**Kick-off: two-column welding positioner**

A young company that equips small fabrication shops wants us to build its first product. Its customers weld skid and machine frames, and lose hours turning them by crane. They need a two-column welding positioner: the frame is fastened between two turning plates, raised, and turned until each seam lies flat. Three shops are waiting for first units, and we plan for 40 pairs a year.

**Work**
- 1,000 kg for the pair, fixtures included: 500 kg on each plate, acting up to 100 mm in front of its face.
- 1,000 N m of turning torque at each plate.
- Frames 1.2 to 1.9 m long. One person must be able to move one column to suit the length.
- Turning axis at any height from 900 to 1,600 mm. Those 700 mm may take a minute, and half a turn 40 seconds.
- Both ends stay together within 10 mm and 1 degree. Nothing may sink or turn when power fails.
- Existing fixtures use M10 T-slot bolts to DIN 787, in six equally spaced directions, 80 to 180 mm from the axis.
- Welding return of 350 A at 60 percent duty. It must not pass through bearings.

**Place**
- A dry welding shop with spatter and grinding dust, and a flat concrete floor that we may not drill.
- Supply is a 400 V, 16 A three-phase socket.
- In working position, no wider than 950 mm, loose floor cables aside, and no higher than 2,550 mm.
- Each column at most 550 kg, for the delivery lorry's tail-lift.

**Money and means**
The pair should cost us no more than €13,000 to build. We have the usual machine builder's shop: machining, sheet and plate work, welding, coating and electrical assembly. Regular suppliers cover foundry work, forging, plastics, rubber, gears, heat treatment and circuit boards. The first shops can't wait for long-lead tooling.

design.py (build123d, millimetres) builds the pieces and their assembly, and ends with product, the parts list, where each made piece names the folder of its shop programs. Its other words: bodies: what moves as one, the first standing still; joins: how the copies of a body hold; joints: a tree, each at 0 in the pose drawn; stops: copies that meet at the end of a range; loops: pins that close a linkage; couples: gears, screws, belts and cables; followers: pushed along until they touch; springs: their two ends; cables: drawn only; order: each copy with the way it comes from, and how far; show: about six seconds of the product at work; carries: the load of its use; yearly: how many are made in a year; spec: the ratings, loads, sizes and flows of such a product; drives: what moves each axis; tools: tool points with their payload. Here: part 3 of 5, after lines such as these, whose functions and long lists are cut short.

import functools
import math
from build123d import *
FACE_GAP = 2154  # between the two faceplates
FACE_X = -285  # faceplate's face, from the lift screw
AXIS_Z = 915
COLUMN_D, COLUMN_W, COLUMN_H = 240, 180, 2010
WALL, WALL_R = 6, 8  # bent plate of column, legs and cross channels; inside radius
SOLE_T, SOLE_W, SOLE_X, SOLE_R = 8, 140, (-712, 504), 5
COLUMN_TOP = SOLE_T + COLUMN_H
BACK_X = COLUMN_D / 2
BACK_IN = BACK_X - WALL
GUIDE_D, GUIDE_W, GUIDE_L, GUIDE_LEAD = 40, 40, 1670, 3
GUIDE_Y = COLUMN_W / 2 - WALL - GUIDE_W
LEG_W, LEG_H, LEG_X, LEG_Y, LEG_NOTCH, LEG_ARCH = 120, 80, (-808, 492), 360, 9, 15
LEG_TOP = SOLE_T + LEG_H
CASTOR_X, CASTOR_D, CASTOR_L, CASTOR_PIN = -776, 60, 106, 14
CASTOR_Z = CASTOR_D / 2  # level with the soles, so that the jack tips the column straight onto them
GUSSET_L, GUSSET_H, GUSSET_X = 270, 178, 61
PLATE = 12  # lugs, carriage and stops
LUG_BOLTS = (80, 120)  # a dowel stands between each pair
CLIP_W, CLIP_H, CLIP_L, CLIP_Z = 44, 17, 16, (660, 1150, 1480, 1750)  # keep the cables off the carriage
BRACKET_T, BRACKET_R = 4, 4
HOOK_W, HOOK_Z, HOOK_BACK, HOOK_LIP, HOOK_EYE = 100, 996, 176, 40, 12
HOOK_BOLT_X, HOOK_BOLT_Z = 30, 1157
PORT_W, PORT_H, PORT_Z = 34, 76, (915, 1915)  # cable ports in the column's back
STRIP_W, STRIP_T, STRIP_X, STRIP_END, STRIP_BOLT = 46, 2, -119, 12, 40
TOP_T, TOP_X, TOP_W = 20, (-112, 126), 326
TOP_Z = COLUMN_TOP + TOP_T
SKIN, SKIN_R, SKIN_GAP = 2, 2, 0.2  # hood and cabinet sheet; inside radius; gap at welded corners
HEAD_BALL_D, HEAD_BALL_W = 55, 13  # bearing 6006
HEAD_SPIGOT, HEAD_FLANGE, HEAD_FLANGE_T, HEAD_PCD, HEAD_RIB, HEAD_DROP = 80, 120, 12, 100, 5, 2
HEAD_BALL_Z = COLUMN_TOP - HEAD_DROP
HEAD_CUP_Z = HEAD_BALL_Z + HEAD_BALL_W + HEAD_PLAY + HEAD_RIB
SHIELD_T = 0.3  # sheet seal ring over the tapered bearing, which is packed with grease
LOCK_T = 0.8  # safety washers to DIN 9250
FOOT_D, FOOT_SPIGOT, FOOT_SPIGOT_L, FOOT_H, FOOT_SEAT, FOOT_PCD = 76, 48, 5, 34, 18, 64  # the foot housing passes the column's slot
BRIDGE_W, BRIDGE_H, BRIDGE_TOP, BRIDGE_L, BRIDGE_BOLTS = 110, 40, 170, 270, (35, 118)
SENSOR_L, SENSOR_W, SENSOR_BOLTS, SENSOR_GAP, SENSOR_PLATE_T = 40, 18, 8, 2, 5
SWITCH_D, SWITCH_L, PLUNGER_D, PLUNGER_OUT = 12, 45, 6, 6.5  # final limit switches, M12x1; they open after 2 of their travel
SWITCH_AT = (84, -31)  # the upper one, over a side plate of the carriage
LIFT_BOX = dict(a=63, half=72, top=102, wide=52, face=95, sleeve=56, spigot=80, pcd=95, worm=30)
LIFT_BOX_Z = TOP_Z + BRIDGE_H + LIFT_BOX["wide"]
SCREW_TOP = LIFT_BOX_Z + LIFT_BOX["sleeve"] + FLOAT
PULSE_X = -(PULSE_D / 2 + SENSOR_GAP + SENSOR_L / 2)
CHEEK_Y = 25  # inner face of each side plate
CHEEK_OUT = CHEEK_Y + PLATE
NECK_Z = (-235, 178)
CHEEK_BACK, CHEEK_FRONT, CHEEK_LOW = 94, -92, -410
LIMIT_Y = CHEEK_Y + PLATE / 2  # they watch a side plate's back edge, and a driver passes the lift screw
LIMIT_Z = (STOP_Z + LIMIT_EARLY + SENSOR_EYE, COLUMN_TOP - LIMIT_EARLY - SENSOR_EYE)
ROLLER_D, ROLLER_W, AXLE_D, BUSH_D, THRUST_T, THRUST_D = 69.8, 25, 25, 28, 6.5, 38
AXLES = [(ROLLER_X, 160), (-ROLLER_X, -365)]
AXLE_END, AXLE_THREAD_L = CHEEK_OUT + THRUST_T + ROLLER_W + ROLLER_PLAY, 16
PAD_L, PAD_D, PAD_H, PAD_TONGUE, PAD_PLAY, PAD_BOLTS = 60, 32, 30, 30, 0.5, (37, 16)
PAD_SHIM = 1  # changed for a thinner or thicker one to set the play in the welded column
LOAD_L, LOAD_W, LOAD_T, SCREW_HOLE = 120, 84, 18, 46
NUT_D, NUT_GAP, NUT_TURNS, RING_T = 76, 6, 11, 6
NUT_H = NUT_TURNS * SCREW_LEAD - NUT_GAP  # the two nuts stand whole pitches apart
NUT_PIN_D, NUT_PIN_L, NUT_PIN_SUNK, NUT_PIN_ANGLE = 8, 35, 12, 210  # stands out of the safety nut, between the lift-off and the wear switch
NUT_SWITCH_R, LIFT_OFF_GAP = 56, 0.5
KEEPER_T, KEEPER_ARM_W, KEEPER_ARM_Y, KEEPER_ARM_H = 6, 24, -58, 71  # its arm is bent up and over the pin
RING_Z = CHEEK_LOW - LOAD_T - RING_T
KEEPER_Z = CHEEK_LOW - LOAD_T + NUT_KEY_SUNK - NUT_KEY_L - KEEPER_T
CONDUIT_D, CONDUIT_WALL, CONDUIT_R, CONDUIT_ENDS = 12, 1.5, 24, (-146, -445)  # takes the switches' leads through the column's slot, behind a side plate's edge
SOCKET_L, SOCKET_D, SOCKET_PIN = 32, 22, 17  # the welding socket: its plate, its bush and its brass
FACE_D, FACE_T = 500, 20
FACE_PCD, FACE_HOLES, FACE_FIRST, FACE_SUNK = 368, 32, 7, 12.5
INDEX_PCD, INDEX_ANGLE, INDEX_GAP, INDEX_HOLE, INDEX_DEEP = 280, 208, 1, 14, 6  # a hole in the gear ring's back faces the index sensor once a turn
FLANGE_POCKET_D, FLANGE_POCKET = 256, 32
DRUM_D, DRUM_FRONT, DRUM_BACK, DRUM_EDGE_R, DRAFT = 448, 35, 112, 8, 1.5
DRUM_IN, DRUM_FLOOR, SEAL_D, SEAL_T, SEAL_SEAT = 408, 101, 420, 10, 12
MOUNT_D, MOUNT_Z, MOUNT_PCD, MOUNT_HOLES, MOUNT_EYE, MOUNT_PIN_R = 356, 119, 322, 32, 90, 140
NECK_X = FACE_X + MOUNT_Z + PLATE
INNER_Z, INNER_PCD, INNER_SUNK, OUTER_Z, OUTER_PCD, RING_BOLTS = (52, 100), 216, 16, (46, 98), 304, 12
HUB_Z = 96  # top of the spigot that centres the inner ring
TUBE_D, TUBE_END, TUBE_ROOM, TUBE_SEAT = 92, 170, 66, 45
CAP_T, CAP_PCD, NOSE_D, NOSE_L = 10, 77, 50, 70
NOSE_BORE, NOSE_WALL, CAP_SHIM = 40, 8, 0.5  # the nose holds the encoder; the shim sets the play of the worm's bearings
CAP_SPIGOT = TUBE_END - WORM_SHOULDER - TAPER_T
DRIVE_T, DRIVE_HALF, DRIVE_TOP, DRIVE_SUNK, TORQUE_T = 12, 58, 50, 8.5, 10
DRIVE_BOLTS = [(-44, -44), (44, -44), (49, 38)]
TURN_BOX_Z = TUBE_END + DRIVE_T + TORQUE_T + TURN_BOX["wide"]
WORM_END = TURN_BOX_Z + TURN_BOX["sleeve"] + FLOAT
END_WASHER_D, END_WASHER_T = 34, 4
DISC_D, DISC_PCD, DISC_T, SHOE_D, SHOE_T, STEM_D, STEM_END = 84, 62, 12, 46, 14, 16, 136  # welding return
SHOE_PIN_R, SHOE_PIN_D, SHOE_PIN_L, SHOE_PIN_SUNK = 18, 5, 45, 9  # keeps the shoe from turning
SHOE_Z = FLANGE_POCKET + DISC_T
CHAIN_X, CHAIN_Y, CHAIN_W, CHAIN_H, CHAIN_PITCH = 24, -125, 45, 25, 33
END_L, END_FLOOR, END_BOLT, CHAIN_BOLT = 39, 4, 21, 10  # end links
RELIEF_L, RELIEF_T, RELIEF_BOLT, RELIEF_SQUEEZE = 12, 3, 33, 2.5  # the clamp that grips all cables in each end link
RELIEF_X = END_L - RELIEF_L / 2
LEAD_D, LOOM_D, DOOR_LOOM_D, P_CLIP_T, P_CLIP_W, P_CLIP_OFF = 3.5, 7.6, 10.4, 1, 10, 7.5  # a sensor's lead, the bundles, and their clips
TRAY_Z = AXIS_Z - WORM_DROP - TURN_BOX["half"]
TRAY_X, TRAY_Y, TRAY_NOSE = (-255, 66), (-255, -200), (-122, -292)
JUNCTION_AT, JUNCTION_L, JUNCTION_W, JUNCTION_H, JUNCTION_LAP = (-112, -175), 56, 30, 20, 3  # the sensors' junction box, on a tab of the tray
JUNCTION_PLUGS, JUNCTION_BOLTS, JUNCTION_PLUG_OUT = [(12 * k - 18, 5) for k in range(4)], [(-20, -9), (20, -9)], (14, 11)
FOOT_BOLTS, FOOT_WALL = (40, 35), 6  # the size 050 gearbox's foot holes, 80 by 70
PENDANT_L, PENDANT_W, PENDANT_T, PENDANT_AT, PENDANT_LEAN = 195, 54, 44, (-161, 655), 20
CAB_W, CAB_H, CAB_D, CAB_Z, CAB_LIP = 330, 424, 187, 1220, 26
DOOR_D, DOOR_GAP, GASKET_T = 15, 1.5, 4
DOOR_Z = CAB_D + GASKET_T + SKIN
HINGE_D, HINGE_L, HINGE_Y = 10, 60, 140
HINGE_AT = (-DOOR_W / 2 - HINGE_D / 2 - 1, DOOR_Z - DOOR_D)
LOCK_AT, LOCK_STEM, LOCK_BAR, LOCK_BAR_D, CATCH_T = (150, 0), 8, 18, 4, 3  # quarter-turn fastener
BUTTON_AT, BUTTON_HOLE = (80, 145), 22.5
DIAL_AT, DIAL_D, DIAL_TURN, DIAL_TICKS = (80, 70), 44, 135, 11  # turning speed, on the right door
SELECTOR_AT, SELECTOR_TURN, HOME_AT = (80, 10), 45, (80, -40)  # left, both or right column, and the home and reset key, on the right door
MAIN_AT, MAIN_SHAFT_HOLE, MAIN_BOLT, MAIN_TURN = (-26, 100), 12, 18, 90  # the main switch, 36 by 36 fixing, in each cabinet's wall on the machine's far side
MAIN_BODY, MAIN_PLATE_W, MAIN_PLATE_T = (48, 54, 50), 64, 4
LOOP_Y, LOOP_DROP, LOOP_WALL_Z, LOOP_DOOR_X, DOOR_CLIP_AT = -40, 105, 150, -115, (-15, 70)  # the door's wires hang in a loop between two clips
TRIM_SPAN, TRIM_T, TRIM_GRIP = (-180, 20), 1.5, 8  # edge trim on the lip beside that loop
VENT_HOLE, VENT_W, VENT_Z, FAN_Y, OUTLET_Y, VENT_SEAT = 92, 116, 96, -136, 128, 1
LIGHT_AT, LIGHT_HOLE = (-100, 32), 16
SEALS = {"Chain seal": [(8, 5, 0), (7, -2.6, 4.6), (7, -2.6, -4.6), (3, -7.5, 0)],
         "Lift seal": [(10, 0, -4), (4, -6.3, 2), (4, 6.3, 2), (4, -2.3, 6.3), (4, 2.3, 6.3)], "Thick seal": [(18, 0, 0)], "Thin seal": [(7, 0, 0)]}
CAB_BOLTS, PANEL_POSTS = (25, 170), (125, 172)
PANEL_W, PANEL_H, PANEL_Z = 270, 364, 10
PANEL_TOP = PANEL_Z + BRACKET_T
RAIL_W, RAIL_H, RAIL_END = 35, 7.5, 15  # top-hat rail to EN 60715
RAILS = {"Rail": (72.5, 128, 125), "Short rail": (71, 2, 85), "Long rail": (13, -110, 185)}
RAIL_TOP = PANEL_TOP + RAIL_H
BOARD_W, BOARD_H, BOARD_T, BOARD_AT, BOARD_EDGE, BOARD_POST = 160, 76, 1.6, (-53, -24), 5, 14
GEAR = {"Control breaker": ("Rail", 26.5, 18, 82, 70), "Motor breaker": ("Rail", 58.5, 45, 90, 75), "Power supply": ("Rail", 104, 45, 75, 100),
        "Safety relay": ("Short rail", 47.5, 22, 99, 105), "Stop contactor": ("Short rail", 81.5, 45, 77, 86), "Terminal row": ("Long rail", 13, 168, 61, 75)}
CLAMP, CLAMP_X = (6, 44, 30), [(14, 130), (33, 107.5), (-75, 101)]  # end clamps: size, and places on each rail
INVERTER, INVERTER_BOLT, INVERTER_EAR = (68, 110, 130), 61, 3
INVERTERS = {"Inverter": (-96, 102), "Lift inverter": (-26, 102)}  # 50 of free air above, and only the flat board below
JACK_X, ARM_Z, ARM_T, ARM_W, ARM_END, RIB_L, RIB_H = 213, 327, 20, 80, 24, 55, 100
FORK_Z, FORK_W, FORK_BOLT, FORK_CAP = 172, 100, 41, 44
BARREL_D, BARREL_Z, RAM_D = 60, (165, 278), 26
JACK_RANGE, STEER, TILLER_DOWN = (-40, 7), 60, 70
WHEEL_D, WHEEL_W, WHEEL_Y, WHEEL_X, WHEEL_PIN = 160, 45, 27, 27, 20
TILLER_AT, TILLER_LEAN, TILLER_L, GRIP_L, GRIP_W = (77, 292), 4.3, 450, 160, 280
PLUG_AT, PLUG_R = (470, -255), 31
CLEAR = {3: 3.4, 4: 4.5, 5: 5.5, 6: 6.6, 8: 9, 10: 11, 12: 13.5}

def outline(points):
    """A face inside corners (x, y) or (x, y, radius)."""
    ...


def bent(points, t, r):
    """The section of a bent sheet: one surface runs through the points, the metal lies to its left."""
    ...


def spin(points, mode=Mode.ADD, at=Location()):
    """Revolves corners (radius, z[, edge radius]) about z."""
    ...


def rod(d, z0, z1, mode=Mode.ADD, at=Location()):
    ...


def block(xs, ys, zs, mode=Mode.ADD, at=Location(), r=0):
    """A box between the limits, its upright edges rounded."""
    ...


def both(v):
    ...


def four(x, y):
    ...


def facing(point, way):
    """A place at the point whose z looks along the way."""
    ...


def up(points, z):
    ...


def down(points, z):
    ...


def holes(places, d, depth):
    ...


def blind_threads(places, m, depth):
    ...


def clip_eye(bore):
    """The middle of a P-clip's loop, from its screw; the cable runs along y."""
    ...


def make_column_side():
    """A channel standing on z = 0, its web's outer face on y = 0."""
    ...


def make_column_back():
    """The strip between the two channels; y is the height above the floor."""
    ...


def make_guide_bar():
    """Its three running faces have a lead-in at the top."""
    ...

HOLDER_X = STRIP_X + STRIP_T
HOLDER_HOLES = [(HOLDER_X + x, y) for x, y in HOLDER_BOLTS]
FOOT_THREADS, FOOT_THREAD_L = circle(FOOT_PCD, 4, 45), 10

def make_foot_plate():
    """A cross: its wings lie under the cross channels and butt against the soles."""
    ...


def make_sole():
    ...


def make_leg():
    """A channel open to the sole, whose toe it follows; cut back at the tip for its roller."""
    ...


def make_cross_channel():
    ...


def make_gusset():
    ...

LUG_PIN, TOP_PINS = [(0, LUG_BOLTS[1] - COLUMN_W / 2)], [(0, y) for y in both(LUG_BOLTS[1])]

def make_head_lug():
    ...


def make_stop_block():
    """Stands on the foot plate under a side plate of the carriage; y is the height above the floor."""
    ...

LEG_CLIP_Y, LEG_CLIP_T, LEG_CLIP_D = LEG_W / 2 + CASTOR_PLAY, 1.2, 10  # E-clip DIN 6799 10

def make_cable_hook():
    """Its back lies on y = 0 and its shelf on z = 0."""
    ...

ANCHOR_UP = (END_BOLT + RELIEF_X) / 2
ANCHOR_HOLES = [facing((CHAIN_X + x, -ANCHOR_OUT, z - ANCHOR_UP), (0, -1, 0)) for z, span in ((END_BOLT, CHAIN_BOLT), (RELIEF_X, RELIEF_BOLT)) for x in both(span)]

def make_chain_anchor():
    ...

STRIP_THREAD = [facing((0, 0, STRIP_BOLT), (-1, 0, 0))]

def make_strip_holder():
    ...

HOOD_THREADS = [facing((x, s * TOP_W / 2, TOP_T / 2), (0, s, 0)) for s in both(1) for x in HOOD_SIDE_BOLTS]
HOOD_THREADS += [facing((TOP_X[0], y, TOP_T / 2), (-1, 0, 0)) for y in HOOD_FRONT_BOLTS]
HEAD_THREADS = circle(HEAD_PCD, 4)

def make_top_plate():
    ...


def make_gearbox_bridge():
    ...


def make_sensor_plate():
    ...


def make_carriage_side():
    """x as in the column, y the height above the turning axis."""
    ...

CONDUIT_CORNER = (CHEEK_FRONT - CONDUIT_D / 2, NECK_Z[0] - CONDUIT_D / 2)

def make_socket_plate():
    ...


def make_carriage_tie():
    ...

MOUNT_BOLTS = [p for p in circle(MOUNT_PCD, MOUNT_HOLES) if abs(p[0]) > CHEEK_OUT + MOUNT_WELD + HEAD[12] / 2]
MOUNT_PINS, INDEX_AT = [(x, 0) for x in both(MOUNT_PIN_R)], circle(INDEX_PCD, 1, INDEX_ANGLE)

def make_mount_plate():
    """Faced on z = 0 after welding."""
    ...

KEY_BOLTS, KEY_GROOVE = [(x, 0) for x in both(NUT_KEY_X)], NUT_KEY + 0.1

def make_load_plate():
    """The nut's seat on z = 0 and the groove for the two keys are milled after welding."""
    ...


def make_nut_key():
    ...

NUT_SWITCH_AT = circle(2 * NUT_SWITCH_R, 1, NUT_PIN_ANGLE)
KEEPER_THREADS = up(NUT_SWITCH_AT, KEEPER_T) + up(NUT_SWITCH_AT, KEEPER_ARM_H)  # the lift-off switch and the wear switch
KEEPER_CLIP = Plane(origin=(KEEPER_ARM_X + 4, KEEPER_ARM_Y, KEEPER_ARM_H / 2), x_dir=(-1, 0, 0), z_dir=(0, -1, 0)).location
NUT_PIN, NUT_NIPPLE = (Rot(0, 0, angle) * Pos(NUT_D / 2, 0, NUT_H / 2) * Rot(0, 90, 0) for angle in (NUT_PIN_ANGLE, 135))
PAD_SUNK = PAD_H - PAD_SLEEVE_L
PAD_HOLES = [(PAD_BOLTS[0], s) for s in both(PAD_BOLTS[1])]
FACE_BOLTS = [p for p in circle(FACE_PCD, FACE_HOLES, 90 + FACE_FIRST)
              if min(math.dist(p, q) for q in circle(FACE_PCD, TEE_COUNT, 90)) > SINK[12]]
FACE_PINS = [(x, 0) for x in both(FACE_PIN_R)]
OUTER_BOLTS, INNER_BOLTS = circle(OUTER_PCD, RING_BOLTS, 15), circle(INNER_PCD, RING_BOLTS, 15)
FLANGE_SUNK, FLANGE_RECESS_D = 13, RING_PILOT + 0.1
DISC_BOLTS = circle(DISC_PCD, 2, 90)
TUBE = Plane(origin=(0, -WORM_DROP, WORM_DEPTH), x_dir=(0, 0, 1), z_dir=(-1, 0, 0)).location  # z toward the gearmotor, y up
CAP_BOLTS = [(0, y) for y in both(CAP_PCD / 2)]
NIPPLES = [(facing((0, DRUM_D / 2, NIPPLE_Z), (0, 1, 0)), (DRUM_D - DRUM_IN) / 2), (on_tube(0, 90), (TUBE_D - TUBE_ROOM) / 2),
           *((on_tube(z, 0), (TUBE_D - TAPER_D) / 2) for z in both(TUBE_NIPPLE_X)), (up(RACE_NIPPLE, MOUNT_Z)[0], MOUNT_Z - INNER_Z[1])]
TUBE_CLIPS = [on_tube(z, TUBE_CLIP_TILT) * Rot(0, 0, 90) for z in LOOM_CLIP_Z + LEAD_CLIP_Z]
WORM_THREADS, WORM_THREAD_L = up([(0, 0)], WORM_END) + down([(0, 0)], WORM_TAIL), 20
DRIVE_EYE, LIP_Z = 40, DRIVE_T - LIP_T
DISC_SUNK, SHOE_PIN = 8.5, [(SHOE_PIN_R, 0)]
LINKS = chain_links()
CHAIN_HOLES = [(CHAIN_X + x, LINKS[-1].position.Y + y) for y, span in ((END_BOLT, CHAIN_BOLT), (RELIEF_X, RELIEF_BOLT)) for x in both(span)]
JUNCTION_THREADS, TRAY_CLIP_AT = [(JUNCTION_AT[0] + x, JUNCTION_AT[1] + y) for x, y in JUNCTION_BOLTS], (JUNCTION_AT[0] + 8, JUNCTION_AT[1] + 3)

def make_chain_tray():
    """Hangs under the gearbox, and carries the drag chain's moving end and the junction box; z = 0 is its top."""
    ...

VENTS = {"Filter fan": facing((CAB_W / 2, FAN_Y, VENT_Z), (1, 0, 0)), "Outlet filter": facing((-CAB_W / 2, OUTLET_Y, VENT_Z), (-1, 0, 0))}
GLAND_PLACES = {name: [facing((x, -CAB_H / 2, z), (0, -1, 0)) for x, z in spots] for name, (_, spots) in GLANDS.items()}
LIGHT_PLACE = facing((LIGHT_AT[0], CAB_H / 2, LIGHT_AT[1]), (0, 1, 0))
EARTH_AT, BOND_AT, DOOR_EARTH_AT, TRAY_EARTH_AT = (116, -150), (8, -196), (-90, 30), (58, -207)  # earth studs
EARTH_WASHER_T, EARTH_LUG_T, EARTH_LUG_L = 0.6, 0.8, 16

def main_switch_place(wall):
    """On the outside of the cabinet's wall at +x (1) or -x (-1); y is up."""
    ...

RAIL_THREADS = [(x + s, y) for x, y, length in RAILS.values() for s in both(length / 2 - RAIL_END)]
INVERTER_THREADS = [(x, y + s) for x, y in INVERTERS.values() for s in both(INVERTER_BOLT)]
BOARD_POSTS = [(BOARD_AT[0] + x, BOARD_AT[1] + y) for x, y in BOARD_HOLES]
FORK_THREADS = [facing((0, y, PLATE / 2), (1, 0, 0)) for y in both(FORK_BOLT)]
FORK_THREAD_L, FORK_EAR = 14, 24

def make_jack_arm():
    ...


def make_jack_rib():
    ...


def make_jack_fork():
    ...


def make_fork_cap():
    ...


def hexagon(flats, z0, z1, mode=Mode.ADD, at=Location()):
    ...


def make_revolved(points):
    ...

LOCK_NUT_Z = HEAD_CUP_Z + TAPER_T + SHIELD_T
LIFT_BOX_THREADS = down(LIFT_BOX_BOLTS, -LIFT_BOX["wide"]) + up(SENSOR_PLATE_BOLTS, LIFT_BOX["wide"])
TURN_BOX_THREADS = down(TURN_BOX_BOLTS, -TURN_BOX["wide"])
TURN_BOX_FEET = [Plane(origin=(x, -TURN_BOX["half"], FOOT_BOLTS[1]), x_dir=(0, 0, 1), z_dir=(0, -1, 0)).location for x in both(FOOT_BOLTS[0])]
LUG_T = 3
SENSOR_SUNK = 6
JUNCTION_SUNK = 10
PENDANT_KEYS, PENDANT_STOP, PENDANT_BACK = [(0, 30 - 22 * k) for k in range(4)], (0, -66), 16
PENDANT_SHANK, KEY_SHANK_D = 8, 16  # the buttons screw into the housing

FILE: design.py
PENDANT_THREADS = [(KEY_SHANK_D, p) for p in up(PENDANT_KEYS, PENDANT_T)] + [(22, Pos(*PENDANT_STOP, PENDANT_T))]


def make_pendant():
    """Its magnet back lies on z = 0."""
    with BuildPart() as part:
        with BuildSketch():
            RectangleRounded(PENDANT_W, PENDANT_L, 14)
        extrude(amount=PENDANT_T)
        fillet(part.edges().group_by(Axis.Z)[-1], 7)
        with BuildSketch(Plane.XY.offset(PENDANT_BACK)):  # the seam between back and cover
            RectangleRounded(PENDANT_W, PENDANT_L, 14)
            RectangleRounded(PENDANT_W - 1.6, PENDANT_L - 1.6, 13, mode=Mode.SUBTRACT)
        extrude(amount=1, mode=Mode.SUBTRACT)
        for d, place in PENDANT_THREADS:
            holes([place], d, PENDANT_SHANK)
    return part.part


def make_push_button(shank):
    return make_revolved([(0, -shank), (KEY_SHANK_D / 2, -shank), (KEY_SHANK_D / 2, 0), (9.5, 0), (9.5, 5), (7, 5), (7, 8), (0, 8)])


def make_mushroom(d, shank=0):
    foot = [(0, -shank), (11, -shank), (11, 0)] if shank else [(0, 0)]
    return make_revolved([*foot, (14.5, 0), (14.5, 9), (10, 11), (10, 17), (d / 2, 18), (d / 2, 30, 6), (0, 32)])


def make_stop_contacts():
    with BuildPart() as part:
        block(both(17), both(19), (0, 42), r=3)
        rod(22, 0, 14, Mode.SUBTRACT)
    return part.part


DIAL_T, DIAL_L, DIAL_THREAD_L, KNOB_SHAFT = 3, 26, 12, 6


def make_dial(ticks, turn):
    with BuildPart() as part:
        spin([(0, -DIAL_L), (7, -DIAL_L), (7, -DIAL_THREAD_L), (LIGHT_HOLE / 2, -DIAL_THREAD_L), (LIGHT_HOLE / 2, 0), (DIAL_D / 2, 0), (DIAL_D / 2, DIAL_T, 1), (0, DIAL_T)])
        rod(KNOB_SHAFT + 0.06, -DIAL_THREAD_L, DIAL_T, Mode.SUBTRACT)
        rod(KNOB_SHAFT + 3, -DIAL_THREAD_L - 3, -DIAL_THREAD_L, Mode.SUBTRACT)
        with BuildSketch(Plane.XY.offset(DIAL_T)):
            with PolarLocations(DIAL_D / 2 - 5, ticks, 90 - turn, 2 * turn, endpoint=True):
                Rectangle(5, 0.8)
        extrude(amount=-0.3, mode=Mode.SUBTRACT)
    return part.part


def make_knob():
    r, low, foot = KNOB_SHAFT / 2, -DIAL_THREAD_L - 0.1, DIAL_T + 0.5
    with BuildPart() as part:
        spin([(0, low - 2.8), (r + 1, low - 2.8), (r + 1, low), (r, low), (r, foot), (12, foot), (11, foot + 15, 2), (0, foot + 15)])
        block(both(0.5), (3, 12), (foot + 14.5, foot + 15), Mode.SUBTRACT)
    return part.part


MAIN_THREADS, MAIN_THREAD_L, MAIN_SHAFT, PADLOCK_AT, PADLOCK_D = up(four(MAIN_BOLT, MAIN_BOLT), -SKIN), 8, 6, (18, 18), 7


def make_main_switch():
    """Lies against the inside of the wall, whose outside is z = 0; its terminals are above and below."""
    w, h, depth = MAIN_BODY
    with BuildPart() as part:
        block(both(w / 2), both(h / 2), (-SKIN - depth, -SKIN), r=3)
        holes([Pos(0, 0, -SKIN)], MAIN_SHAFT + 4, 20)
        blind_threads(MAIN_THREADS, 4, MAIN_THREAD_L)
        holes(down([(w / 4 * (k - 1.5), y) for k in range(4) for y in both(0.35 * h)], -SKIN - depth), 5, 4)
    return part.part

def make_main_plate():
    """When the handle is off, a padlock's shackle passes through it and the lug beside it."""
    out, high = PADLOCK_AT
    with BuildPart() as part:
        block(both(MAIN_PLATE_W / 2), both(MAIN_PLATE_W / 2), (0, MAIN_PLATE_T), r=6)
        block((-out - 7, 7 - out), (-9, -5), (MAIN_PLATE_T, high + 7))
        rod(PADLOCK_D, 0, 10, Mode.SUBTRACT, facing((-out, 0, high), (0, -1, 0)))
        rod(MAIN_SHAFT + 0.1, 0, MAIN_PLATE_T, Mode.SUBTRACT)
        rod(MAIN_SHAFT + 3, 0, 2, Mode.SUBTRACT)
        holes(up(four(MAIN_BOLT, MAIN_BOLT), MAIN_PLATE_T), CLEAR[4], MAIN_PLATE_T)
    return part.part


def make_main_handle():
    """Upright when the switch is on. Its square shaft is drawn round"""
    (out, high), r, foot = PADLOCK_AT, MAIN_SHAFT / 2, MAIN_PLATE_T + 0.1
    with BuildPart() as part:
        spin([(0, -20), (r, -20), (r, 0), (r + 1, 0), (r + 1, 1.9), (r, 1.9), (r, foot), (11, foot), (11, foot + 6), (0, foot + 6)])
        block(both(5), both(out + 8), (foot + 3, high + 9), r=3)
        rod(PADLOCK_D, *both(5), Mode.SUBTRACT, facing((0, out, high), (1, 0, 0)))
    return part.part


def make_edge_trim():
    """Grips the lip, whose edge lies on x = 0 and whose outside on z = 0."""
    with BuildPart() as part:
        with BuildSketch(Plane.XZ.offset(-TRIM_SPAN[1])):
            add(bent([(-TRIM_GRIP, 0), (0.5, 0), (0.5, -SKIN), (-TRIM_GRIP, -SKIN)], TRIM_T, 0.5))
        extrude(amount=TRIM_SPAN[1] - TRIM_SPAN[0])
    return part.part


LENS_D, LENS_H, LIGHT_BASE = 50, 42, 128


def make_light_base():
    r = LENS_D / 2
    return make_revolved([(3, -12), (LIGHT_HOLE / 2, -12), (LIGHT_HOLE / 2, 0), (r - 3, 0), (r - 3, 8), (9, 13), (5.5, 13), (5.5, 57), (14, 57), (r, 84), (r, LIGHT_BASE), (0, LIGHT_BASE), (0, -2), (3, -2)])


def make_lens():
    r = LENS_D / 2
    return make_revolved([(0, 0), (r - 1, 0), (r, 1), (r, LENS_H - 2), (r - 2, LENS_H), (0, LENS_H)])


def make_blank():
    r = (LIGHT_HOLE + 0.5) / 2
    return make_revolved([(0, -SKIN - 2), (r + 1, -SKIN - 2), (r + 1, -SKIN), (r, -SKIN), (r, 0), (r + 2.5, 0), (r + 2.5, 1.5), (0, 1.5)])


def make_gland(m, bore):
    with BuildPart() as part:
        spin([(0, -10), (m / 2, -10), (m / 2, 0), (m / 2 + 1, 0), (m / 2 + 1, 26, 4), (0, 26)])
        hexagon(m + 4, 0, 5)
        hexagon(m + 4, 10, 20)
        rod(bore, -10, 26, Mode.SUBTRACT)
    return part.part


def make_gland_seal(name, bore):
    with BuildPart() as part:
        with BuildSketch(Plane.XY.offset(8)):
            Circle(bore / 2)
            for d, out, across in SEALS[name]:
                with Locations((out, -across)):
                    Circle(d / 2, mode=Mode.SUBTRACT)
        extrude(amount=14)
    return part.part


MAT_W, MAT_T = 86, 8


def make_filter_mat():
    with BuildPart() as part:
        block(both(MAT_W / 2), both(MAT_W / 2), (-MAT_T, 0))
    return part.part


def make_vent(depth):
    """A louvred filter that clips into the cabinet's wall; the deep one holds a fan."""
    with BuildPart() as part:
        block(both(VENT_W / 2), both(VENT_W / 2), (VENT_SEAT, 5), r=5)
        block(both(VENT_HOLE / 2), both(VENT_HOLE / 2), (-depth, VENT_SEAT), r=2)
        rod(VENT_HOLE - 10, -depth, 0, Mode.SUBTRACT)
        block(both(MAT_W / 2), both(MAT_W / 2), (-MAT_T, 0), Mode.SUBTRACT)
        with BuildSketch():
            with GridLocations(11, 1, 8, 1):
                Rectangle(4, MAT_W - 2)
        extrude(amount=5, mode=Mode.SUBTRACT)
        if depth > 20:
            rod(34, 4 - depth, -12)
            for k in range(3):
                block(both(VENT_HOLE / 2 - 2), both(4), (6 - depth, 9 - depth), at=Rot(0, 0, 60 * k))
    return part.part


def make_vent_gasket():
    with BuildPart() as part:
        with BuildSketch(Plane.XY.offset(VENT_SEAT)):
            RectangleRounded(VENT_W - 4, VENT_W - 4, 4)
            RectangleRounded(VENT_HOLE + 4, VENT_HOLE + 4, 3, mode=Mode.SUBTRACT)
        extrude(amount=-1.4 * VENT_SEAT)  # as sold; the clips squeeze it
    return part.part


def make_rail(length):
    with BuildPart() as part:
        with BuildSketch(Plane.YZ):
            add(bent([(-RAIL_W / 2, RAIL_H - 1), (-13.5, RAIL_H - 1), (-13.5, 0), (13.5, 0), (13.5, RAIL_H - 1), (RAIL_W / 2, RAIL_H - 1)], 1, 0.5))
        extrude(amount=length / 2, both=True)
        holes(up([(x, 0) for x in both(length / 2 - RAIL_END)], 1), CLEAR[4], 1)
    return part.part


SHOULDER = 0.7  # switchgear's terminals stand at this part of its depth


def switchgear_case(w, h, depth, back):
    """A case with a shoulder above and below; back gives half of its section behind."""
    half = [*back, (h / 2, SHOULDER * depth), (h / 4, SHOULDER * depth), (h / 4, depth)]
    extrude(Plane.YZ * outline(half + [(-y, z) for y, z in half[::-1]]), amount=w / 2, both=True)
    poles = int(w // 15)
    if poles:
        holes(up([((k + 0.5 - poles / 2) * w / poles, y) for k in range(poles) for y in both(0.43 * h)], SHOULDER * depth), 5, 4)
        block(both(w / 2 - 5), both(h / 12), (depth, depth + 4))


def make_switchgear(w, h, depth):
    """Hooks over both flanges of its rail, whose top lies on z = 0."""
    rail = RAIL_W / 2
    with BuildPart() as part:
        switchgear_case(w, h, depth, [(rail, 0), (rail, -1), (rail - 1.5, -1), (rail - 1.5, -4), (h / 2, -4)])
    return part.part


def make_inverter():
    """Its heat sink lies on the panel, and has an ear at each end."""
    w, h, depth = INVERTER
    with BuildPart() as part:
        switchgear_case(w, h, depth, [(h / 2, 0)])
        block(both(w / 2 - 10), both(INVERTER_BOLT + 5), (0, INVERTER_EAR), r=3)
        holes(up([(0, y) for y in both(INVERTER_BOLT)], INVERTER_EAR), CLEAR[4], INVERTER_EAR)
    return part.part


def make_gasket():
    with BuildPart() as part:
        with BuildSketch():
            RectangleRounded(CAB_W - 6, CAB_H - 6, 4)
            Rectangle(CAB_W - 20, CAB_H - 20, mode=Mode.SUBTRACT)
        extrude(amount=1.5 * GASKET_T)  # as sold; the shut door squeezes it
    return part.part


HINGE_PIN = 6


def make_hinge_half(reach, side):
    """A knuckle along y, with a leaf toward +x on the cabinet (side -1) or the door (side 1)."""
    span = sorted((0, side * HINGE_L / 2))
    with BuildPart() as part:
        rod(HINGE_D, *span, at=Rot(-90, 0, 0))
        block((0, reach), span, sorted((side * 2, side * 10)))
        rod(HINGE_PIN + 0.1 * (side > 0), *span, Mode.SUBTRACT, Rot(-90, 0, 0))
    return part.part


def make_door_lock():
    """Its square is turned with the cabinet key; the cross pin lies behind the catch. Its retaining washer is left out"""
    bar = CAB_D - SKIN - CATCH_T - DOOR_Z - LOCK_BAR_D / 2
    with BuildPart() as part:
        spin([(0, bar - 4), (LOCK_STEM / 2 - 1, bar - 4), (LOCK_STEM / 2, bar - 3), (LOCK_STEM / 2, 0), (12, 0), (11, 4), (0, 4)])
        rod(LOCK_BAR_D, *both(LOCK_BAR / 2), at=facing((0, 0, bar), (1, 0, 0)))
        block(both(3), both(3), (0.8, 4), Mode.SUBTRACT)
    return part.part


def make_lock_catch():
    """Behind the cabinet's lip; the flanks of its slot are ramps, up which the cross pin draws the door in."""
    slot = LOCK_BAR_D / 2 + 0.4
    with BuildPart() as part:
        block(both(LOCK_BAR / 2 + 1), both(LOCK_BAR / 2 + 5), (-CATCH_T, 0), r=2)
        rod(LOCK_STEM + 0.4, -CATCH_T, 0, Mode.SUBTRACT)
        with BuildSketch(Plane.XZ):
            Polygon((-slot, 0), (-slot, -0.5), (-slot - 4, -CATCH_T), (slot + 4, -CATCH_T), (slot, -0.5), (slot, 0), align=None)
        extrude(amount=LOCK_BAR / 2 + 1, both=True, mode=Mode.SUBTRACT)
    return part.part


def make_hinge_pin():
    return make_revolved([(0, -HINGE_L / 2), (HINGE_PIN / 2, -HINGE_L / 2), (HINGE_PIN / 2, HINGE_L / 2 + 0.2), (HINGE_D / 2, HINGE_L / 2 + 0.2), (HINGE_D / 2, HINGE_L / 2 + 2), (0, HINGE_L / 2 + 4)])


# The steering pump of a pallet truck; z is the height above the floor.
RAM_Z, RAM_THREAD_L, TILLER_PIN, VALVE_X, BARREL_SEAM = 215, 18, 14, 42, 218
WHEELS = Pos(WHEEL_X, 0, WHEEL_D / 2) * Rot(-90, 0, 0)
TILLER = Pos(TILLER_AT[0], 0, TILLER_AT[1]) * Rot(0, -TILLER_LEAN, 0)


def make_jack_ram():
    with BuildPart() as part:
        rod(RAM_D, RAM_Z, ARM_Z)
        blind_threads([Pos(0, 0, ARM_Z)], 10, RAM_THREAD_L)
    return part.part


def make_jack_pump():
    r, (x, z), collar = BARREL_D / 2, TILLER_AT, FORK_Z - JACK_RANGE[1]
    bridge = FORK_Z + PLATE - JACK_RANGE[0]
    with BuildPart() as part:
        spin([(0, collar - 4), (r + 9, collar - 4), (r + 9, collar), (r, collar), (r, BARREL_Z[1] - 14), (r + 3, BARREL_Z[1] - 14), (r + 3, BARREL_Z[1] - 6), (r - 8, BARREL_Z[1]), (0, BARREL_Z[1])])
        with BuildSketch(Plane.XZ):
            add(outline([(-26, collar - 4), (-26, 120, 20), (WHEEL_X - 20, WHEEL_D / 2 - 20, 15), (WHEEL_X + 20, WHEEL_D / 2 - 20, 15), (WHEEL_X + 20, 120, 20), (26, collar - 4)]))
        extrude(amount=WHEEL_Y - 0.3, both=True)
        block((20, x), both(25), (bridge, bridge + 34))
        spin([(0, 192), (18, 192), (26, 205), (26, 256), (9, 256), (9, 266), (16, 266), (16, 271), (0, 271)], at=Pos(x + 12, 0, 0))
        for side in both(1):
            with BuildSketch(Plane.XZ.offset(side * 21)):
                add(outline([(26, bridge + 30), (x + 10, bridge + 30), (x + 16, z + 26, 14), (26, bridge + 42)]))
            extrude(amount=4, both=True)
            rod(TILLER_PIN + 6, 24, 27, at=TILLER * Rot(side * 90, 0, 0))
            rod(10, 24, 27, at=Pos(x - 15, 0, z - 17) * Rot(side * 90, 0, 0))
            hexagon(17, 24, 31, at=Pos(VALVE_X, 0, bridge + 17) * Rot(side * 90, 0, 0))
        block((VALVE_X - 4, VALVE_X + 4), (31, 34), (bridge + 8, bridge + 52))  # the lowering valve's lever
        with Locations([(x + 12, 0, 256 + 2.5 + 5 * k) for k in range(2)]):  # the plunger's spring
            Torus(11, 2.7)
        spin([(r - 0.6, BARREL_SEAM), (r + 0.1, BARREL_SEAM - 0.8), (r + 0.1, BARREL_SEAM + 0.8)], Mode.SUBTRACT)
        rod(TILLER_PIN, -28, 28, at=TILLER * Rot(-90, 0, 0))
        block((-21, -15), both(21), (2, 12), at=TILLER)  # the tiller's rest
        rod(RAM_D + 0.1, RAM_Z - 15, BARREL_Z[1], Mode.SUBTRACT)
        rod(WHEEL_PIN + 0.1, -WHEEL_Y, WHEEL_Y, Mode.SUBTRACT, WHEELS)
    return part.part


def make_jack_tiller():
    top = TILLER_L + GRIP_L - 11
    loop = Plane.YZ * outline([(-40, TILLER_L - 8, 40), (40, TILLER_L - 8, 40), (GRIP_W / 2 + 45, top, 40), (-GRIP_W / 2 - 45, top, 40)]).outer_wire()
    with BuildPart() as part:
        block(both(15), both(16.8), (0, 60))
        rod(30, -16.8, 16.8, at=Rot(-90, 0, 0))
        rod(28, 60, TILLER_L + 30)
        add(Solid.sweep(Face(Wire.make_circle(11, Plane(origin=loop @ 0, z_dir=loop % 0))), loop))
        block(both(4), both(5), (TILLER_L + 30, TILLER_L + 100))  # release lever
        rod(8, *both(15), at=facing((0, 0, TILLER_L + 22), (1, 0, 0)))
        rod(TILLER_PIN + 0.1, -17, 17, Mode.SUBTRACT, Rot(-90, 0, 0))
    return part.part


TYRE_T = 12


def make_jack_wheels():
    r, out = WHEEL_D / 2 - TYRE_T, WHEEL_Y + WHEEL_W
    half = [(WHEEL_PIN / 2, WHEEL_Y), (r, WHEEL_Y), (r, out), (r - 8, out), (r - 14, out - 14), (26, out - 14), (22, out), (0, out)]
    return make_revolved([(a, -b) for a, b in half[::-1]] + half)


def make_mains_plug():
    """IEC 60309, 16 A, five poles."""
    return make_revolved([(0, 0), (14, 0), (16, 25), (27, 45), (PLUG_R, 80), (PLUG_R, 88), (28, 88), (28, 125), (25, 125), (25, 92), (0, 92)])


# ================================================================ where each copy stands, in its column's frame
COLUMNS = {"right": Pos(FACE_GAP / 2 - FACE_X, 0, 0), "left": Rot(0, 0, 180) * Pos(FACE_GAP / 2 - FACE_X, 0, 0)}
HERE, ROUND, FLIP = Location(), Rot(0, 0, 180), Rot(180, 0, 0)
ACROSS = Plane.YZ.location
CARRIAGE = Pos(0, 0, AXIS_Z)
SLEW = CARRIAGE * Pos(FACE_X, 0, 0) * ACROSS
WORM = SLEW * TUBE
TURN_GEAR, LIFT_GEAR = WORM * Pos(0, 0, TURN_BOX_Z), Pos(0, 0, LIFT_BOX_Z)
DRIVE_END, CAP_END = WORM * Pos(0, 0, TUBE_END), WORM * Rot(0, 180, 0) * Pos(0, 0, TUBE_END)
CABINET = Pos(BACK_X, 0, CAB_Z) * ACROSS
DOOR = CABINET * Pos(0, 0, DOOR_Z)
HEAD_AT, JACK = Pos(0, 0, COLUMN_TOP), Pos(JACK_X, 0, 0)
BACK = Pos(BACK_IN, 0, 0) * ACROSS
HOOK, ANCHOR = Pos(0, -COLUMN_W / 2, HOOK_Z), Pos(0, -COLUMN_W / 2, LINKS[0].position.Z + ANCHOR_UP)
HOLDERS = [Pos(HOLDER_X, 0, SOLE_T), Pos(HOLDER_X, 0, COLUMN_TOP) * FLIP]
CASTORS = [facing((CASTOR_X, y, CASTOR_Z), (0, 1, 0)) for y in both(LEG_Y)]
STUBS = [CARRIAGE * Plane(origin=(x, 0, z), x_dir=(1, 0, 0), z_dir=(0, s, 0)).location for x, z in AXLES for s in both(1)]
PADS = [CARRIAGE * Plane(origin=(0, s * (CHEEK_OUT + PAD_SHIM), z), x_dir=(-math.copysign(1, x), 0, 0), z_dir=(0, s, 0)).location for x, z in AXLES for s in both(1)]
LIMITS = [BACK * Pos(LIMIT_Y, z, 0) * Rot(0, 180, 90) for z in LIMIT_Z]
PULSE = LIFT_GEAR * Pos(PULSE_X, 0, LIFT_BOX["wide"] + SENSOR_PLATE_T)
SOCKET = CARRIAGE * Pos(NECK_X + SOCKET_L / 2, 0, NECK_Z[0])
# Earth points, each lug looking along y: the panel, the cabinet with the column, the door, and the carriage.
EARTHS = [CABINET * Pos(*EARTH_AT, PANEL_TOP), CABINET * Pos(*BOND_AT, SKIN) * Rot(0, 0, -90), DOOR * Pos(*DOOR_EARTH_AT, -SKIN) * FLIP, Pos(*TRAY_EARTH_AT, TRAY_Z)]
PENDANT = Pos(PENDANT_AT[0], TRAY_NOSE[1] - WALL, PENDANT_AT[1]) * Plane.XZ.location * Rot(0, 0, PENDANT_LEAN)
TAPERS = [Pos(0, 0, HEAD_CUP_Z)] + [end * Pos(0, 0, -CAP_SPIGOT) * FLIP for end in (DRIVE_END, CAP_END)]
HINGES = [CABINET * Pos(HINGE_AT[0], y, HINGE_AT[1]) for y in both(HINGE_Y)]
LIGHT, (DIAL, SELECTOR, HOME) = CABINET * LIGHT_PLACE, (DOOR * Pos(*at) for at in (DIAL_AT, SELECTOR_AT, HOME_AT))
CABINETS, MAIN_WALL = {"right": "Cabinet", "left": "Infeed cabinet"}, {"right": 1, "left": -1}
NUTS = [CARRIAGE * Pos(0, 0, RING_Z - NUT_H - k * (NUT_H + NUT_GAP)) for k in (0, 1)]  # the load nut, and the safety nut under it
KEEPER, NUT_PIN_Z = CARRIAGE * Pos(0, 0, KEEPER_Z), (NUTS[1] * NUT_PIN).position.Z
# The final switch in the top plate, the lift-off switch under the safety nut's pin, and the wear switch on it.
SWITCHES = [Pos(*SWITCH_AT, COLUMN_TOP) * FLIP, *up(NUT_SWITCH_AT, NUT_PIN_Z - NUT_PIN_D / 2 - LIFT_OFF_GAP - PLUNGER_OUT), *down(NUT_SWITCH_AT, NUT_PIN_Z + NUT_PIN_D / 2 + PLUNGER_OUT)]
INDEX = SLEW * down(INDEX_AT, OUTER_Z[1] + INDEX_GAP)[0]
CONDUIT = CARRIAGE * Pos(0, -CHEEK_Y - PLATE / 2, 0) * Plane.XZ.location
CONDUIT_MOUTHS = [CONDUIT * facing((CONDUIT_ENDS[0], CONDUIT_CORNER[1], 0), (-1, 0, 0)), CONDUIT * facing((CONDUIT_CORNER[0], CONDUIT_ENDS[1], 0), (0, -1, 0))]
JUNCTION = Pos(*JUNCTION_AT, TRAY_Z)
RELIEFS = [link * Plane(origin=(way * RELIEF_X, -way * CHAIN_H / 2, 0), x_dir=(0, 0, 1), z_dir=(0, way, 0)).location for link, way in ((LINKS[0], -1), (LINKS[-1], 1))]
LOOM_CLIPS = [*(SLEW * p for p in TUBE_CLIPS[:2]), Pos(*TRAY_CLIP_AT, TRAY_Z - WALL) * FLIP * Rot(0, 0, 90)]
LEAD_CLIPS = [*(SLEW * p for p in TUBE_CLIPS[2:]), KEEPER * KEEPER_CLIP]
# The clips of the door's wires: on the cabinet's wall, on the door across the loop from it, and on the way to the buttons.
DOOR_CLIPS = [CABINET * Pos(SKIN - CAB_W / 2, LOOP_Y, LOOP_WALL_Z + clip_eye(DOOR_LOOM_D).position.X) * Rot(0, 90, 0),
              *(DOOR * Pos(x, y, -SKIN) * Rot(0, 180, turn) * Pos(-clip_eye(DOOR_LOOM_D).position.X, 0, 0) for (x, y), turn in (((LOOP_DOOR_X, LOOP_Y), 0), (DOOR_CLIP_AT, 90)))]
ENCODER = CAP_END * Pos(0, 0, CAP_SHIM + CAP_T + NOSE_L)
GRILLES = {name: CABINET * Plane(origin=p.position, x_dir=(0, 1, 0), z_dir=Plane(p).z_dir).location for name, p in VENTS.items()}
SEATS = [Pos((CABINET * p).position) * FLIP for places in GLAND_PLACES.values() for p in places]
lifted = lambda places, z: [p * Pos(0, 0, z) for p in places]
within = lambda frame, places: [frame * p for p in places]
twice = lambda *places: [*places, *within(ROUND, places)]
behind_anchor = lambda places: [ANCHOR * p * Pos(0, 0, -BRACKET_T) * FLIP for p in places]
sensor_screws = lambda places: [p * Pos(s, 0, SENSOR_W - SENSOR_SUNK) for p in places for s in both(SENSOR_BOLTS)]

AT = {
    "Foot plate": [HERE],
    "Column side": twice(Pos(0, -COLUMN_W / 2, SOLE_T)),
    "Guide bar": twice(Pos(0, -GUIDE_Y - GUIDE_W / 2, COLUMN_TOP - GUIDE_L)),
    "Column back": [BACK],
    "Stop block": [Pos(BACK_IN, y, 0) * Plane.XZ.location for y in (-CHEEK_Y, CHEEK_OUT)],
    "Cable clip": [BACK * Pos(0, z, 0) * Rot(0, 180, 0) for z in CLIP_Z],
    "Head lug": twice(ROUND * Pos(0, COLUMN_W / 2, COLUMN_TOP - PLATE)),
    "Cross channel": twice(Pos(0, -COLUMN_W / 2, SOLE_T)),
    "Sole": [Pos(0, y, 0) for y in both(LEG_Y)],
    "Leg": [Pos(0, y, SOLE_T) for y in both(LEG_Y)],
    "Gusset": twice(*(ROUND * Pos(x - SOLE_T / 2, COLUMN_W / 2, LEG_TOP) * ACROSS for x in both(GUSSET_X - SOLE_T / 2))),
    "Chain anchor": [ANCHOR],
    "Leg roller": CASTORS,
    "Leg axle": CASTORS,
    "Leg clip": [p * turn * Pos(0, 0, LEG_CLIP_Y) for p in CASTORS for turn in (HERE, FLIP)],
    "Cable hook": twice(HOOK),
    "Hook screw": twice(*(HOOK * facing((x, -BRACKET_T, HOOK_BOLT_Z - HOOK_Z), (0, -1, 0)) for x in both(HOOK_BOLT_X))),
    "Grommet": [BACK * Pos(0, z, 0) for z in PORT_Z],
    "Limit sensor": LIMITS,
    "Sensor screw": sensor_screws([*LIMITS, PULSE]),
    "Strip holder": HOLDERS,
    "Holder screw": up(HOLDER_HOLES, TOP_Z),
    "Cover strip": [Pos(STRIP_X, 0, SOLE_T + COLUMN_H / 2) * ACROSS],
    "Strip washer": [h * STRIP_THREAD[0] * Pos(0, 0, STRIP_T) for h in HOLDERS],
    "Strip screw": [h * STRIP_THREAD[0] * Pos(0, 0, STRIP_T + 1.6) for h in HOLDERS],
    "Foot housing": [Pos(0, 0, SOLE_T)],
    "Foot bearing outer": [Pos(0, 0, SOLE_T + FOOT_SEAT)],
    "Foot bearing inner": [Pos(0, 0, SOLE_T + FOOT_SEAT)],
    "Foot screw": down(FOOT_THREADS + HOLDER_HOLES, 0),
    "Housing screw": up(HEAD_THREADS, TOP_Z + HEAD_FLANGE_T),
    "Lift screw": [HERE],
    "Head bearing outer": [Pos(0, 0, HEAD_BALL_Z)],
    "Head bearing inner": [Pos(0, 0, HEAD_BALL_Z)],
    "Bearing spacer": [Pos(0, 0, HEAD_BALL_Z + HEAD_BALL_W)],
    "Top plate": [HEAD_AT],
    "Top screw": up(four(*LUG_BOLTS), TOP_Z),
    "Top dowel": up(TOP_PINS, COLUMN_TOP - PLATE),
    "Final switch": SWITCHES,
    "Switch plunger": SWITCHES,
    "Switch nut": [Pos(*SWITCH_AT, TOP_Z), *within(KEEPER, KEEPER_THREADS), *within(SLEW, up(INDEX_AT, MOUNT_Z + PLATE))],
    "Head housing": [Pos(0, 0, TOP_Z)],
    "Taper cup": TAPERS,
    "Taper cone": TAPERS,
    "Bearing shield": [Pos(0, 0, LOCK_NUT_Z - SHIELD_T)],
    "Bearing nut": [Pos(0, 0, LOCK_NUT_Z)],
    "Shaft key": [LIFT_GEAR, TURN_GEAR],
    "Gearbox bridge": [Pos(0, 0, TOP_Z)],
    "Bracket screw": up(four(*BRIDGE_BOLTS), TOP_Z + BRACKET_T) + lifted(within(LIFT_GEAR, LIFT_BOX_THREADS[:4]), BRACKET_T) + lifted(within(LIFT_GEAR, LIFT_BOX_THREADS[4:]), SENSOR_PLATE_T),
    **{f"Lift {part}": [LIFT_GEAR] for part in ("gear case", "gear plug", "gear wheel", "motor", "rotor")},
    "Pulse wheel": [Pos(0, 0, SCREW_TOP)],
    "Pulse washer": [Pos(0, 0, SCREW_TOP + PLATE)],
    "Pulse screw": [Pos(0, 0, SCREW_TOP + PLATE + 1)],
    "Sensor plate": [LIFT_GEAR * Pos(0, 0, LIFT_BOX["wide"])],
    "Pulse sensor": [PULSE],
    "Hood": [HEAD_AT],
    "Hood ledge": within(Pos(sum(TOP_X) / 2, 0, TOP_Z), twice(Pos(0, -TOP_W / 2, 0))),
    "Hood screw": lifted(within(HEAD_AT, HOOD_THREADS), SKIN),
    "Carriage side": [CARRIAGE * Pos(0, y, 0) * Plane.XZ.location for y in (-CHEEK_Y, CHEEK_OUT)],
    "Carriage tie": [CARRIAGE * Pos(CHEEK_BACK - PLATE, 0, 0) * ACROSS],
    "Mount plate": [SLEW * Pos(0, 0, MOUNT_Z)],
    "Load plate": [CARRIAGE * Pos(0, 0, CHEEK_LOW - LOAD_T)],
    "Nut key": within(CARRIAGE, up(KEY_BOLTS, KEEPER_Z + KEEPER_T)),
    "Key screw": within(CARRIAGE, up(KEY_BOLTS, CHEEK_LOW)),
    "Load ring": [CARRIAGE * Pos(0, 0, RING_Z)],
    "Screw wiper": [CARRIAGE * Pos(0, 0, RING_Z)],
    "Lift nut": NUTS,
    "Nut nipple": [nut * NUT_NIPPLE * ROUND for nut in NUTS],
    "Nut pin": [NUTS[1] * NUT_PIN * Pos(0, 0, -NUT_PIN_SUNK)],
    "Nut keeper": [KEEPER],
    "Keeper screw": within(CARRIAGE, down(KEY_BOLTS, KEEPER_Z - LOCK_T)),
    "Conduit": [CONDUIT],
    "Conduit bush": CONDUIT_MOUTHS,
    "Index sensor": [INDEX],
    "Junction box": [JUNCTION],
    "Junction screw": within(JUNCTION, up(JUNCTION_BOLTS, JUNCTION_H - JUNCTION_SUNK)),
    "Loom clip": LOOM_CLIPS,
    "Lead clip": LEAD_CLIPS,
    "Clip screw": lifted(LOOM_CLIPS + LEAD_CLIPS, P_CLIP_T),
    "Roller axle": STUBS[::2],
    "Thrust washer": lifted(STUBS, CHEEK_OUT),
    "Guide roller": lifted(STUBS, CHEEK_OUT + THRUST_T),
    "Roller bush": lifted(STUBS, CHEEK_OUT + THRUST_T),
    "Axle screw": lifted(STUBS, AXLE_END + END_WASHER_T + LOCK_T),
    "Slide pad": PADS,
    "Pad shim": lifted(PADS, -PAD_SHIM),
    "Pad sleeve": [pad * p for pad in PADS for p in up(PAD_HOLES, 0)],
    "Pad screw": [pad * p for pad in PADS for p in up(PAD_HOLES, PAD_H - PAD_SUNK)],
    "Socket plate": [SOCKET],
    "Socket bush": [SOCKET * FLIP],
    "Return socket": [SOCKET * FLIP],
    "Socket nut": [SOCKET * Pos(0, 0, BRACKET_T)],
    "Slew housing": [SLEW],
    "Mount screw": within(SLEW, up(MOUNT_BOLTS, MOUNT_Z + PLATE)),
    "Mount dowel": within(SLEW, up(MOUNT_PINS, MOUNT_Z - PLATE)),
    "Grease nipple": [SLEW * p for p, _ in NIPPLES],
    "Inner ring": [SLEW],
    "Outer ring": [SLEW],
    "Inner screw": within(SLEW, down(INNER_BOLTS, INNER_Z[0] + INNER_SUNK)),
    "Drum seal": [SLEW * Pos(0, 0, DRUM_FRONT + SEAL_SEAT) * FLIP],
    "Output flange": [SLEW],
    "Outer screw": within(SLEW, down(OUTER_BOLTS, FACE_T + FLANGE_SUNK)),
    "Face dowel": within(SLEW, up(FACE_PINS, FACE_T - 10)),
    "Faceplate": [SLEW],
    "Face screw": within(SLEW, down(FACE_BOLTS, FACE_SUNK)),
    "Worm": [WORM],
    "Cap shim": [CAP_END],
    "Worm cap": [CAP_END * Pos(0, 0, CAP_SHIM)],
    "Encoder magnet": [WORM * WORM_THREADS[1]],
    "Encoder": [ENCODER],
    "Torque plate": [DRIVE_END * Pos(0, 0, DRIVE_T)],
    "Plate screw": lifted(within(TURN_GEAR, TURN_BOX_THREADS), TORQUE_T),

    "Drive flange": [DRIVE_END],
    "Cap screw": within(CAP_END, up(CAP_BOLTS, CAP_SHIM + CAP_T)),
    "Flange screw": within(DRIVE_END, up(CAP_BOLTS, DRIVE_T - DRIVE_SUNK)),
    "Worm seal": [DRIVE_END * Pos(0, 0, LIP_Z)],
    **{f"Turn {part}": [TURN_GEAR] for part in ("gear case", "gear plug", "gear wheel", "motor", "rotor")},
    "Gearbox screw": within(DRIVE_END, down(DRIVE_BOLTS, 0)),
    "End washer": [WORM * Pos(0, 0, WORM_END), *lifted(STUBS, AXLE_END)],
    "End screw": [WORM * Pos(0, 0, WORM_END + END_WASHER_T + LOCK_T)],
    "Lock washer": [WORM * Pos(0, 0, WORM_END + END_WASHER_T), *lifted(STUBS, AXLE_END + END_WASHER_T), *within(CARRIAGE, down(KEY_BOLTS, KEEPER_Z)), SLEW * Pos(0, 0, STEM_END + LUG_T)],
    "Contact disc": [SLEW * Pos(0, 0, FLANGE_POCKET)],
    "Disc screw": within(SLEW, up(DISC_BOLTS, SHOE_Z - DISC_SUNK)),
    "Contact shoe": [SLEW * Pos(0, 0, SHOE_Z)],
    "Shoe pin": within(SLEW, up(SHOE_PIN, SHOE_Z + SHOE_T - SHOE_PIN_SUNK)),
    "Contact spring": [SLEW * Pos(0, 0, SHOE_Z + SHOE_T)],
    "Contact sleeve": [SLEW * Pos(0, 0, HUB_Z)],
    "Cable lug": [SLEW * Pos(0, 0, STEM_END)],
    "Lug screw": [SLEW * Pos(0, 0, STEM_END + LUG_T + LOCK_T)],
    "Chain tray": [Pos(0, 0, TRAY_Z)],
    "Tray screw": lifted(within(TURN_GEAR, TURN_BOX_FEET), WALL),
    "Tray nut": [TURN_GEAR * p * Pos(0, 0, -FOOT_WALL) * FLIP for p in TURN_BOX_FEET],
    "Chain head": LINKS[:1],
    "Chain link": LINKS[:-1],
    "Chain tail": LINKS[-1:],
    "Chain screw": [*lifted(within(ANCHOR, ANCHOR_HOLES[:2]), END_FLOOR), *up(CHAIN_HOLES[:2], TRAY_Z + END_FLOOR), *lifted(within(ANCHOR, ANCHOR_HOLES[2:]), RELIEF_T), *down(CHAIN_HOLES[2:], TRAY_Z - WALL)],
    "Chain nut": [*behind_anchor(ANCHOR_HOLES[:2]), *down(CHAIN_HOLES[:2], TRAY_Z - WALL), *behind_anchor(ANCHOR_HOLES[2:]), *up(CHAIN_HOLES[2:], TRAY_Z + RELIEF_T)],
    "Relief saddle": RELIEFS,
    "Relief insert": RELIEFS,
    "Cabinet roof": [CABINET],
    "Cabinet floor": [CABINET],
    "Cabinet screw": within(CABINET, up(four(*CAB_BOLTS), SKIN)),
    "Panel post": within(CABINET, up(four(*PANEL_POSTS), 0)),
    "Panel": [CABINET * Pos(0, 0, PANEL_Z)],
    "Panel screw": within(CABINET, up(four(*PANEL_POSTS), PANEL_TOP)),
    "Earth stud": [p * Pos(0, 0, -SKIN * (k == 1)) for k, p in enumerate(EARTHS)],
    "Earth washer": EARTHS,
    "Earth lug": lifted(EARTHS, EARTH_WASHER_T),
    "Earth nut": lifted(EARTHS, EARTH_WASHER_T + EARTH_LUG_T),
    **{name: [CABINET * Pos(x, y, PANEL_TOP)] for name, (x, y, _) in RAILS.items()},
    "Rail screw": within(CABINET, up(RAIL_THREADS, PANEL_TOP + 1)),
    **{name: [CABINET * Pos(x, RAILS[rail][1], RAIL_TOP)] for name, (rail, x, *_) in GEAR.items()},
    "End clamp": [CABINET * Pos(x, rail[1], RAIL_TOP) for rail, ends in zip(RAILS.values(), CLAMP_X) for x in ends],
    **{name: [CABINET * Pos(*at, PANEL_TOP)] for name, at in INVERTERS.items()},
    "Inverter screw": within(CABINET, up(INVERTER_THREADS, PANEL_TOP + INVERTER_EAR)),
    "Board post": within(CABINET, up(BOARD_POSTS, PANEL_Z)),
    "Control board": within(CABINET, up([BOARD_AT], PANEL_Z + BOARD_POST)),
    "Board screw": within(CABINET, up(BOARD_POSTS, PANEL_Z + BOARD_POST + BOARD_T)),
    **{name: [p] for name, p in GRILLES.items()},
    **{f"{name} mat": [p] for name, p in GRILLES.items()},
    **{f"{name} gasket": [p] for name, p in GRILLES.items()},
    "Lock catch": within(CABINET, up([LOCK_AT], CAB_D - SKIN)),
    "Chain seal": SEATS[:1],
    "Lift seal": SEATS[1:2],
    **{name: within(CABINET, places) for name, places in GLAND_PLACES.items()},
    **{f"{name} nut": lifted(within(CABINET, places), -SKIN - 5) for name, places in GLAND_PLACES.items()},
    "Edge trim": [CABINET * Pos(CAB_LIP - CAB_W / 2, 0, CAB_D)],
    "Clip stud": DOOR_CLIPS,
    "Door clip": DOOR_CLIPS,
    "Clip nut": lifted(DOOR_CLIPS, P_CLIP_T),
    "Door": [DOOR * FLIP],
    "Door gasket": [DOOR * Pos(0, 0, -SKIN) * FLIP],
    "Door lock": within(DOOR, up([LOCK_AT], 0)),
    "Cabinet hinge": HINGES,
    "Door hinge": HINGES,
    "Hinge pin": [p * Rot(-90, 0, 0) for p in HINGES],
    "Stop button": within(DOOR, up([BUTTON_AT], 0)),
    "Stop contacts": within(DOOR, down([BUTTON_AT], -SKIN)),
}
ONLY = {
    "right": {
        "Thin seal": SEATS[2:3],
        "Thick seal": SEATS[3:],
        "Light base": [LIGHT],
        "Light nut": [LIGHT * Pos(0, 0, -SKIN - 5)],
        **{f"{colour} lens": [LIGHT * Pos(0, 0, LIGHT_BASE + k * LENS_H)] for k, colour in enumerate(("Green", "Amber", "Red"))},
        "Speed dial": [DIAL],
        "Speed knob": [DIAL],
        "Selector": [SELECTOR],
        "Selector knob": [SELECTOR],
        "Home key": [HOME],
        "Dial nut": lifted([DIAL, SELECTOR, HOME], -SKIN - 5),
        "Pendant rest": [PENDANT],
        "Pendant": [PENDANT],
        "Pendant key": within(PENDANT, up(PENDANT_KEYS, PENDANT_T)),
        "Pendant stop": within(PENDANT, up([PENDANT_STOP], PENDANT_T)),
    },
    "left": {
        "Thick seal": SEATS[2:],
        "Blanking plug": [LIGHT],
        "Door plug": [DIAL, SELECTOR, HOME],
        "Jack arm": [JACK * Pos(0, 0, ARM_Z)],
        "Jack rib": [Pos(BACK_X, PLATE / 2, ARM_Z + ARM_T) * Plane.XZ.location],
        "Jack fork": [JACK * Pos(0, 0, FORK_Z)],
        "Fork cap": [JACK * Pos(0, 0, FORK_Z)],
        "Fork screw": lifted(within(JACK * Pos(0, 0, FORK_Z), FORK_THREADS), FORK_EAR),
        "Jack ram": [JACK],
        "Ram screw": [JACK * Pos(0, 0, ARM_Z + ARM_T)],
        "Jack pump": [JACK],
        "Jack tiller": [JACK * TILLER],
        "Jack wheels": [JACK * WHEELS],
        "Jack tyre": [JACK * WHEELS * turn * Pos(0, 0, WHEEL_Y) for turn in (HERE, FLIP)],
        "Mains plug": [facing((*PLUG_AT, PLUG_R), (1, 0, 0))],
    },
}
MAINS = {side: CABINET * main_switch_place(wall) for side, wall in MAIN_WALL.items()}
for side, main in MAINS.items():
    ONLY[side] |= {CABINETS[side]: [CABINET], "Main switch": [main], "Main plate": [main], "Main handle": [main], "Main screw": within(main, up(four(MAIN_BOLT, MAIN_BOLT), MAIN_PLATE_T))}


def spots(name, side):
    return AT.get(name) or ONLY[side].get(name, [])


def place(name, piece):
    """All copies of a piece, the right column's first."""
    return [COLUMNS[side] * p * piece for side in COLUMNS for p in spots(name, side)]


if __name__ == "__main__":
    assembly = Compound(children=[
        *place("Foot plate", make_foot_plate()),  # Foot plate
        *place("Column side", make_column_side()),  # Column side
        *place("Column back", make_column_back()),  # Column back
        *place("Stop block", make_stop_block()),  # Stop block
        *place("Head lug", make_head_lug()),  # Head lug
        *place("Cross channel", make_cross_channel()),  # Cross channel
        *place("Sole", make_sole()),  # Sole
        *place("Leg", make_leg()),  # Leg
        *place("Gusset", make_gusset()),  # Gusset
        *place("Chain anchor", make_chain_anchor()),  # Chain anchor
        *place("Cable hook", make_cable_hook()),  # Cable hook
        *place("Strip holder", make_strip_holder()),  # Strip holder
        *place("Top plate", make_top_plate()),  # Top plate
        *place("Gearbox bridge", make_gearbox_bridge()),  # Gearbox bridge
        *place("Sensor plate", make_sensor_plate()),  # Sensor plate
        *place("Carriage side", make_carriage_side()),  # Carriage side
        *place("Carriage tie", make_carriage_tie()),  # Carriage tie
        *place("Mount plate", make_mount_plate()),  # Mount plate
        *place("Load plate", make_load_plate()),  # Load plate
        *place("Nut key", make_nut_key()),  # Nut key
        *place("Chain tray", make_chain_tray()),  # Chain tray
        *place("Jack arm", make_jack_arm()),  # Jack arm
        *place("Jack rib", make_jack_rib()),  # Jack rib
        *place("Jack fork", make_jack_fork()),  # Jack fork
        *place("Fork cap", make_fork_cap()),  # Fork cap
        *place("Guide bar", make_guide_bar()),  # Guide bar
        *place("Socket plate", make_socket_plate()),  # Socket plate
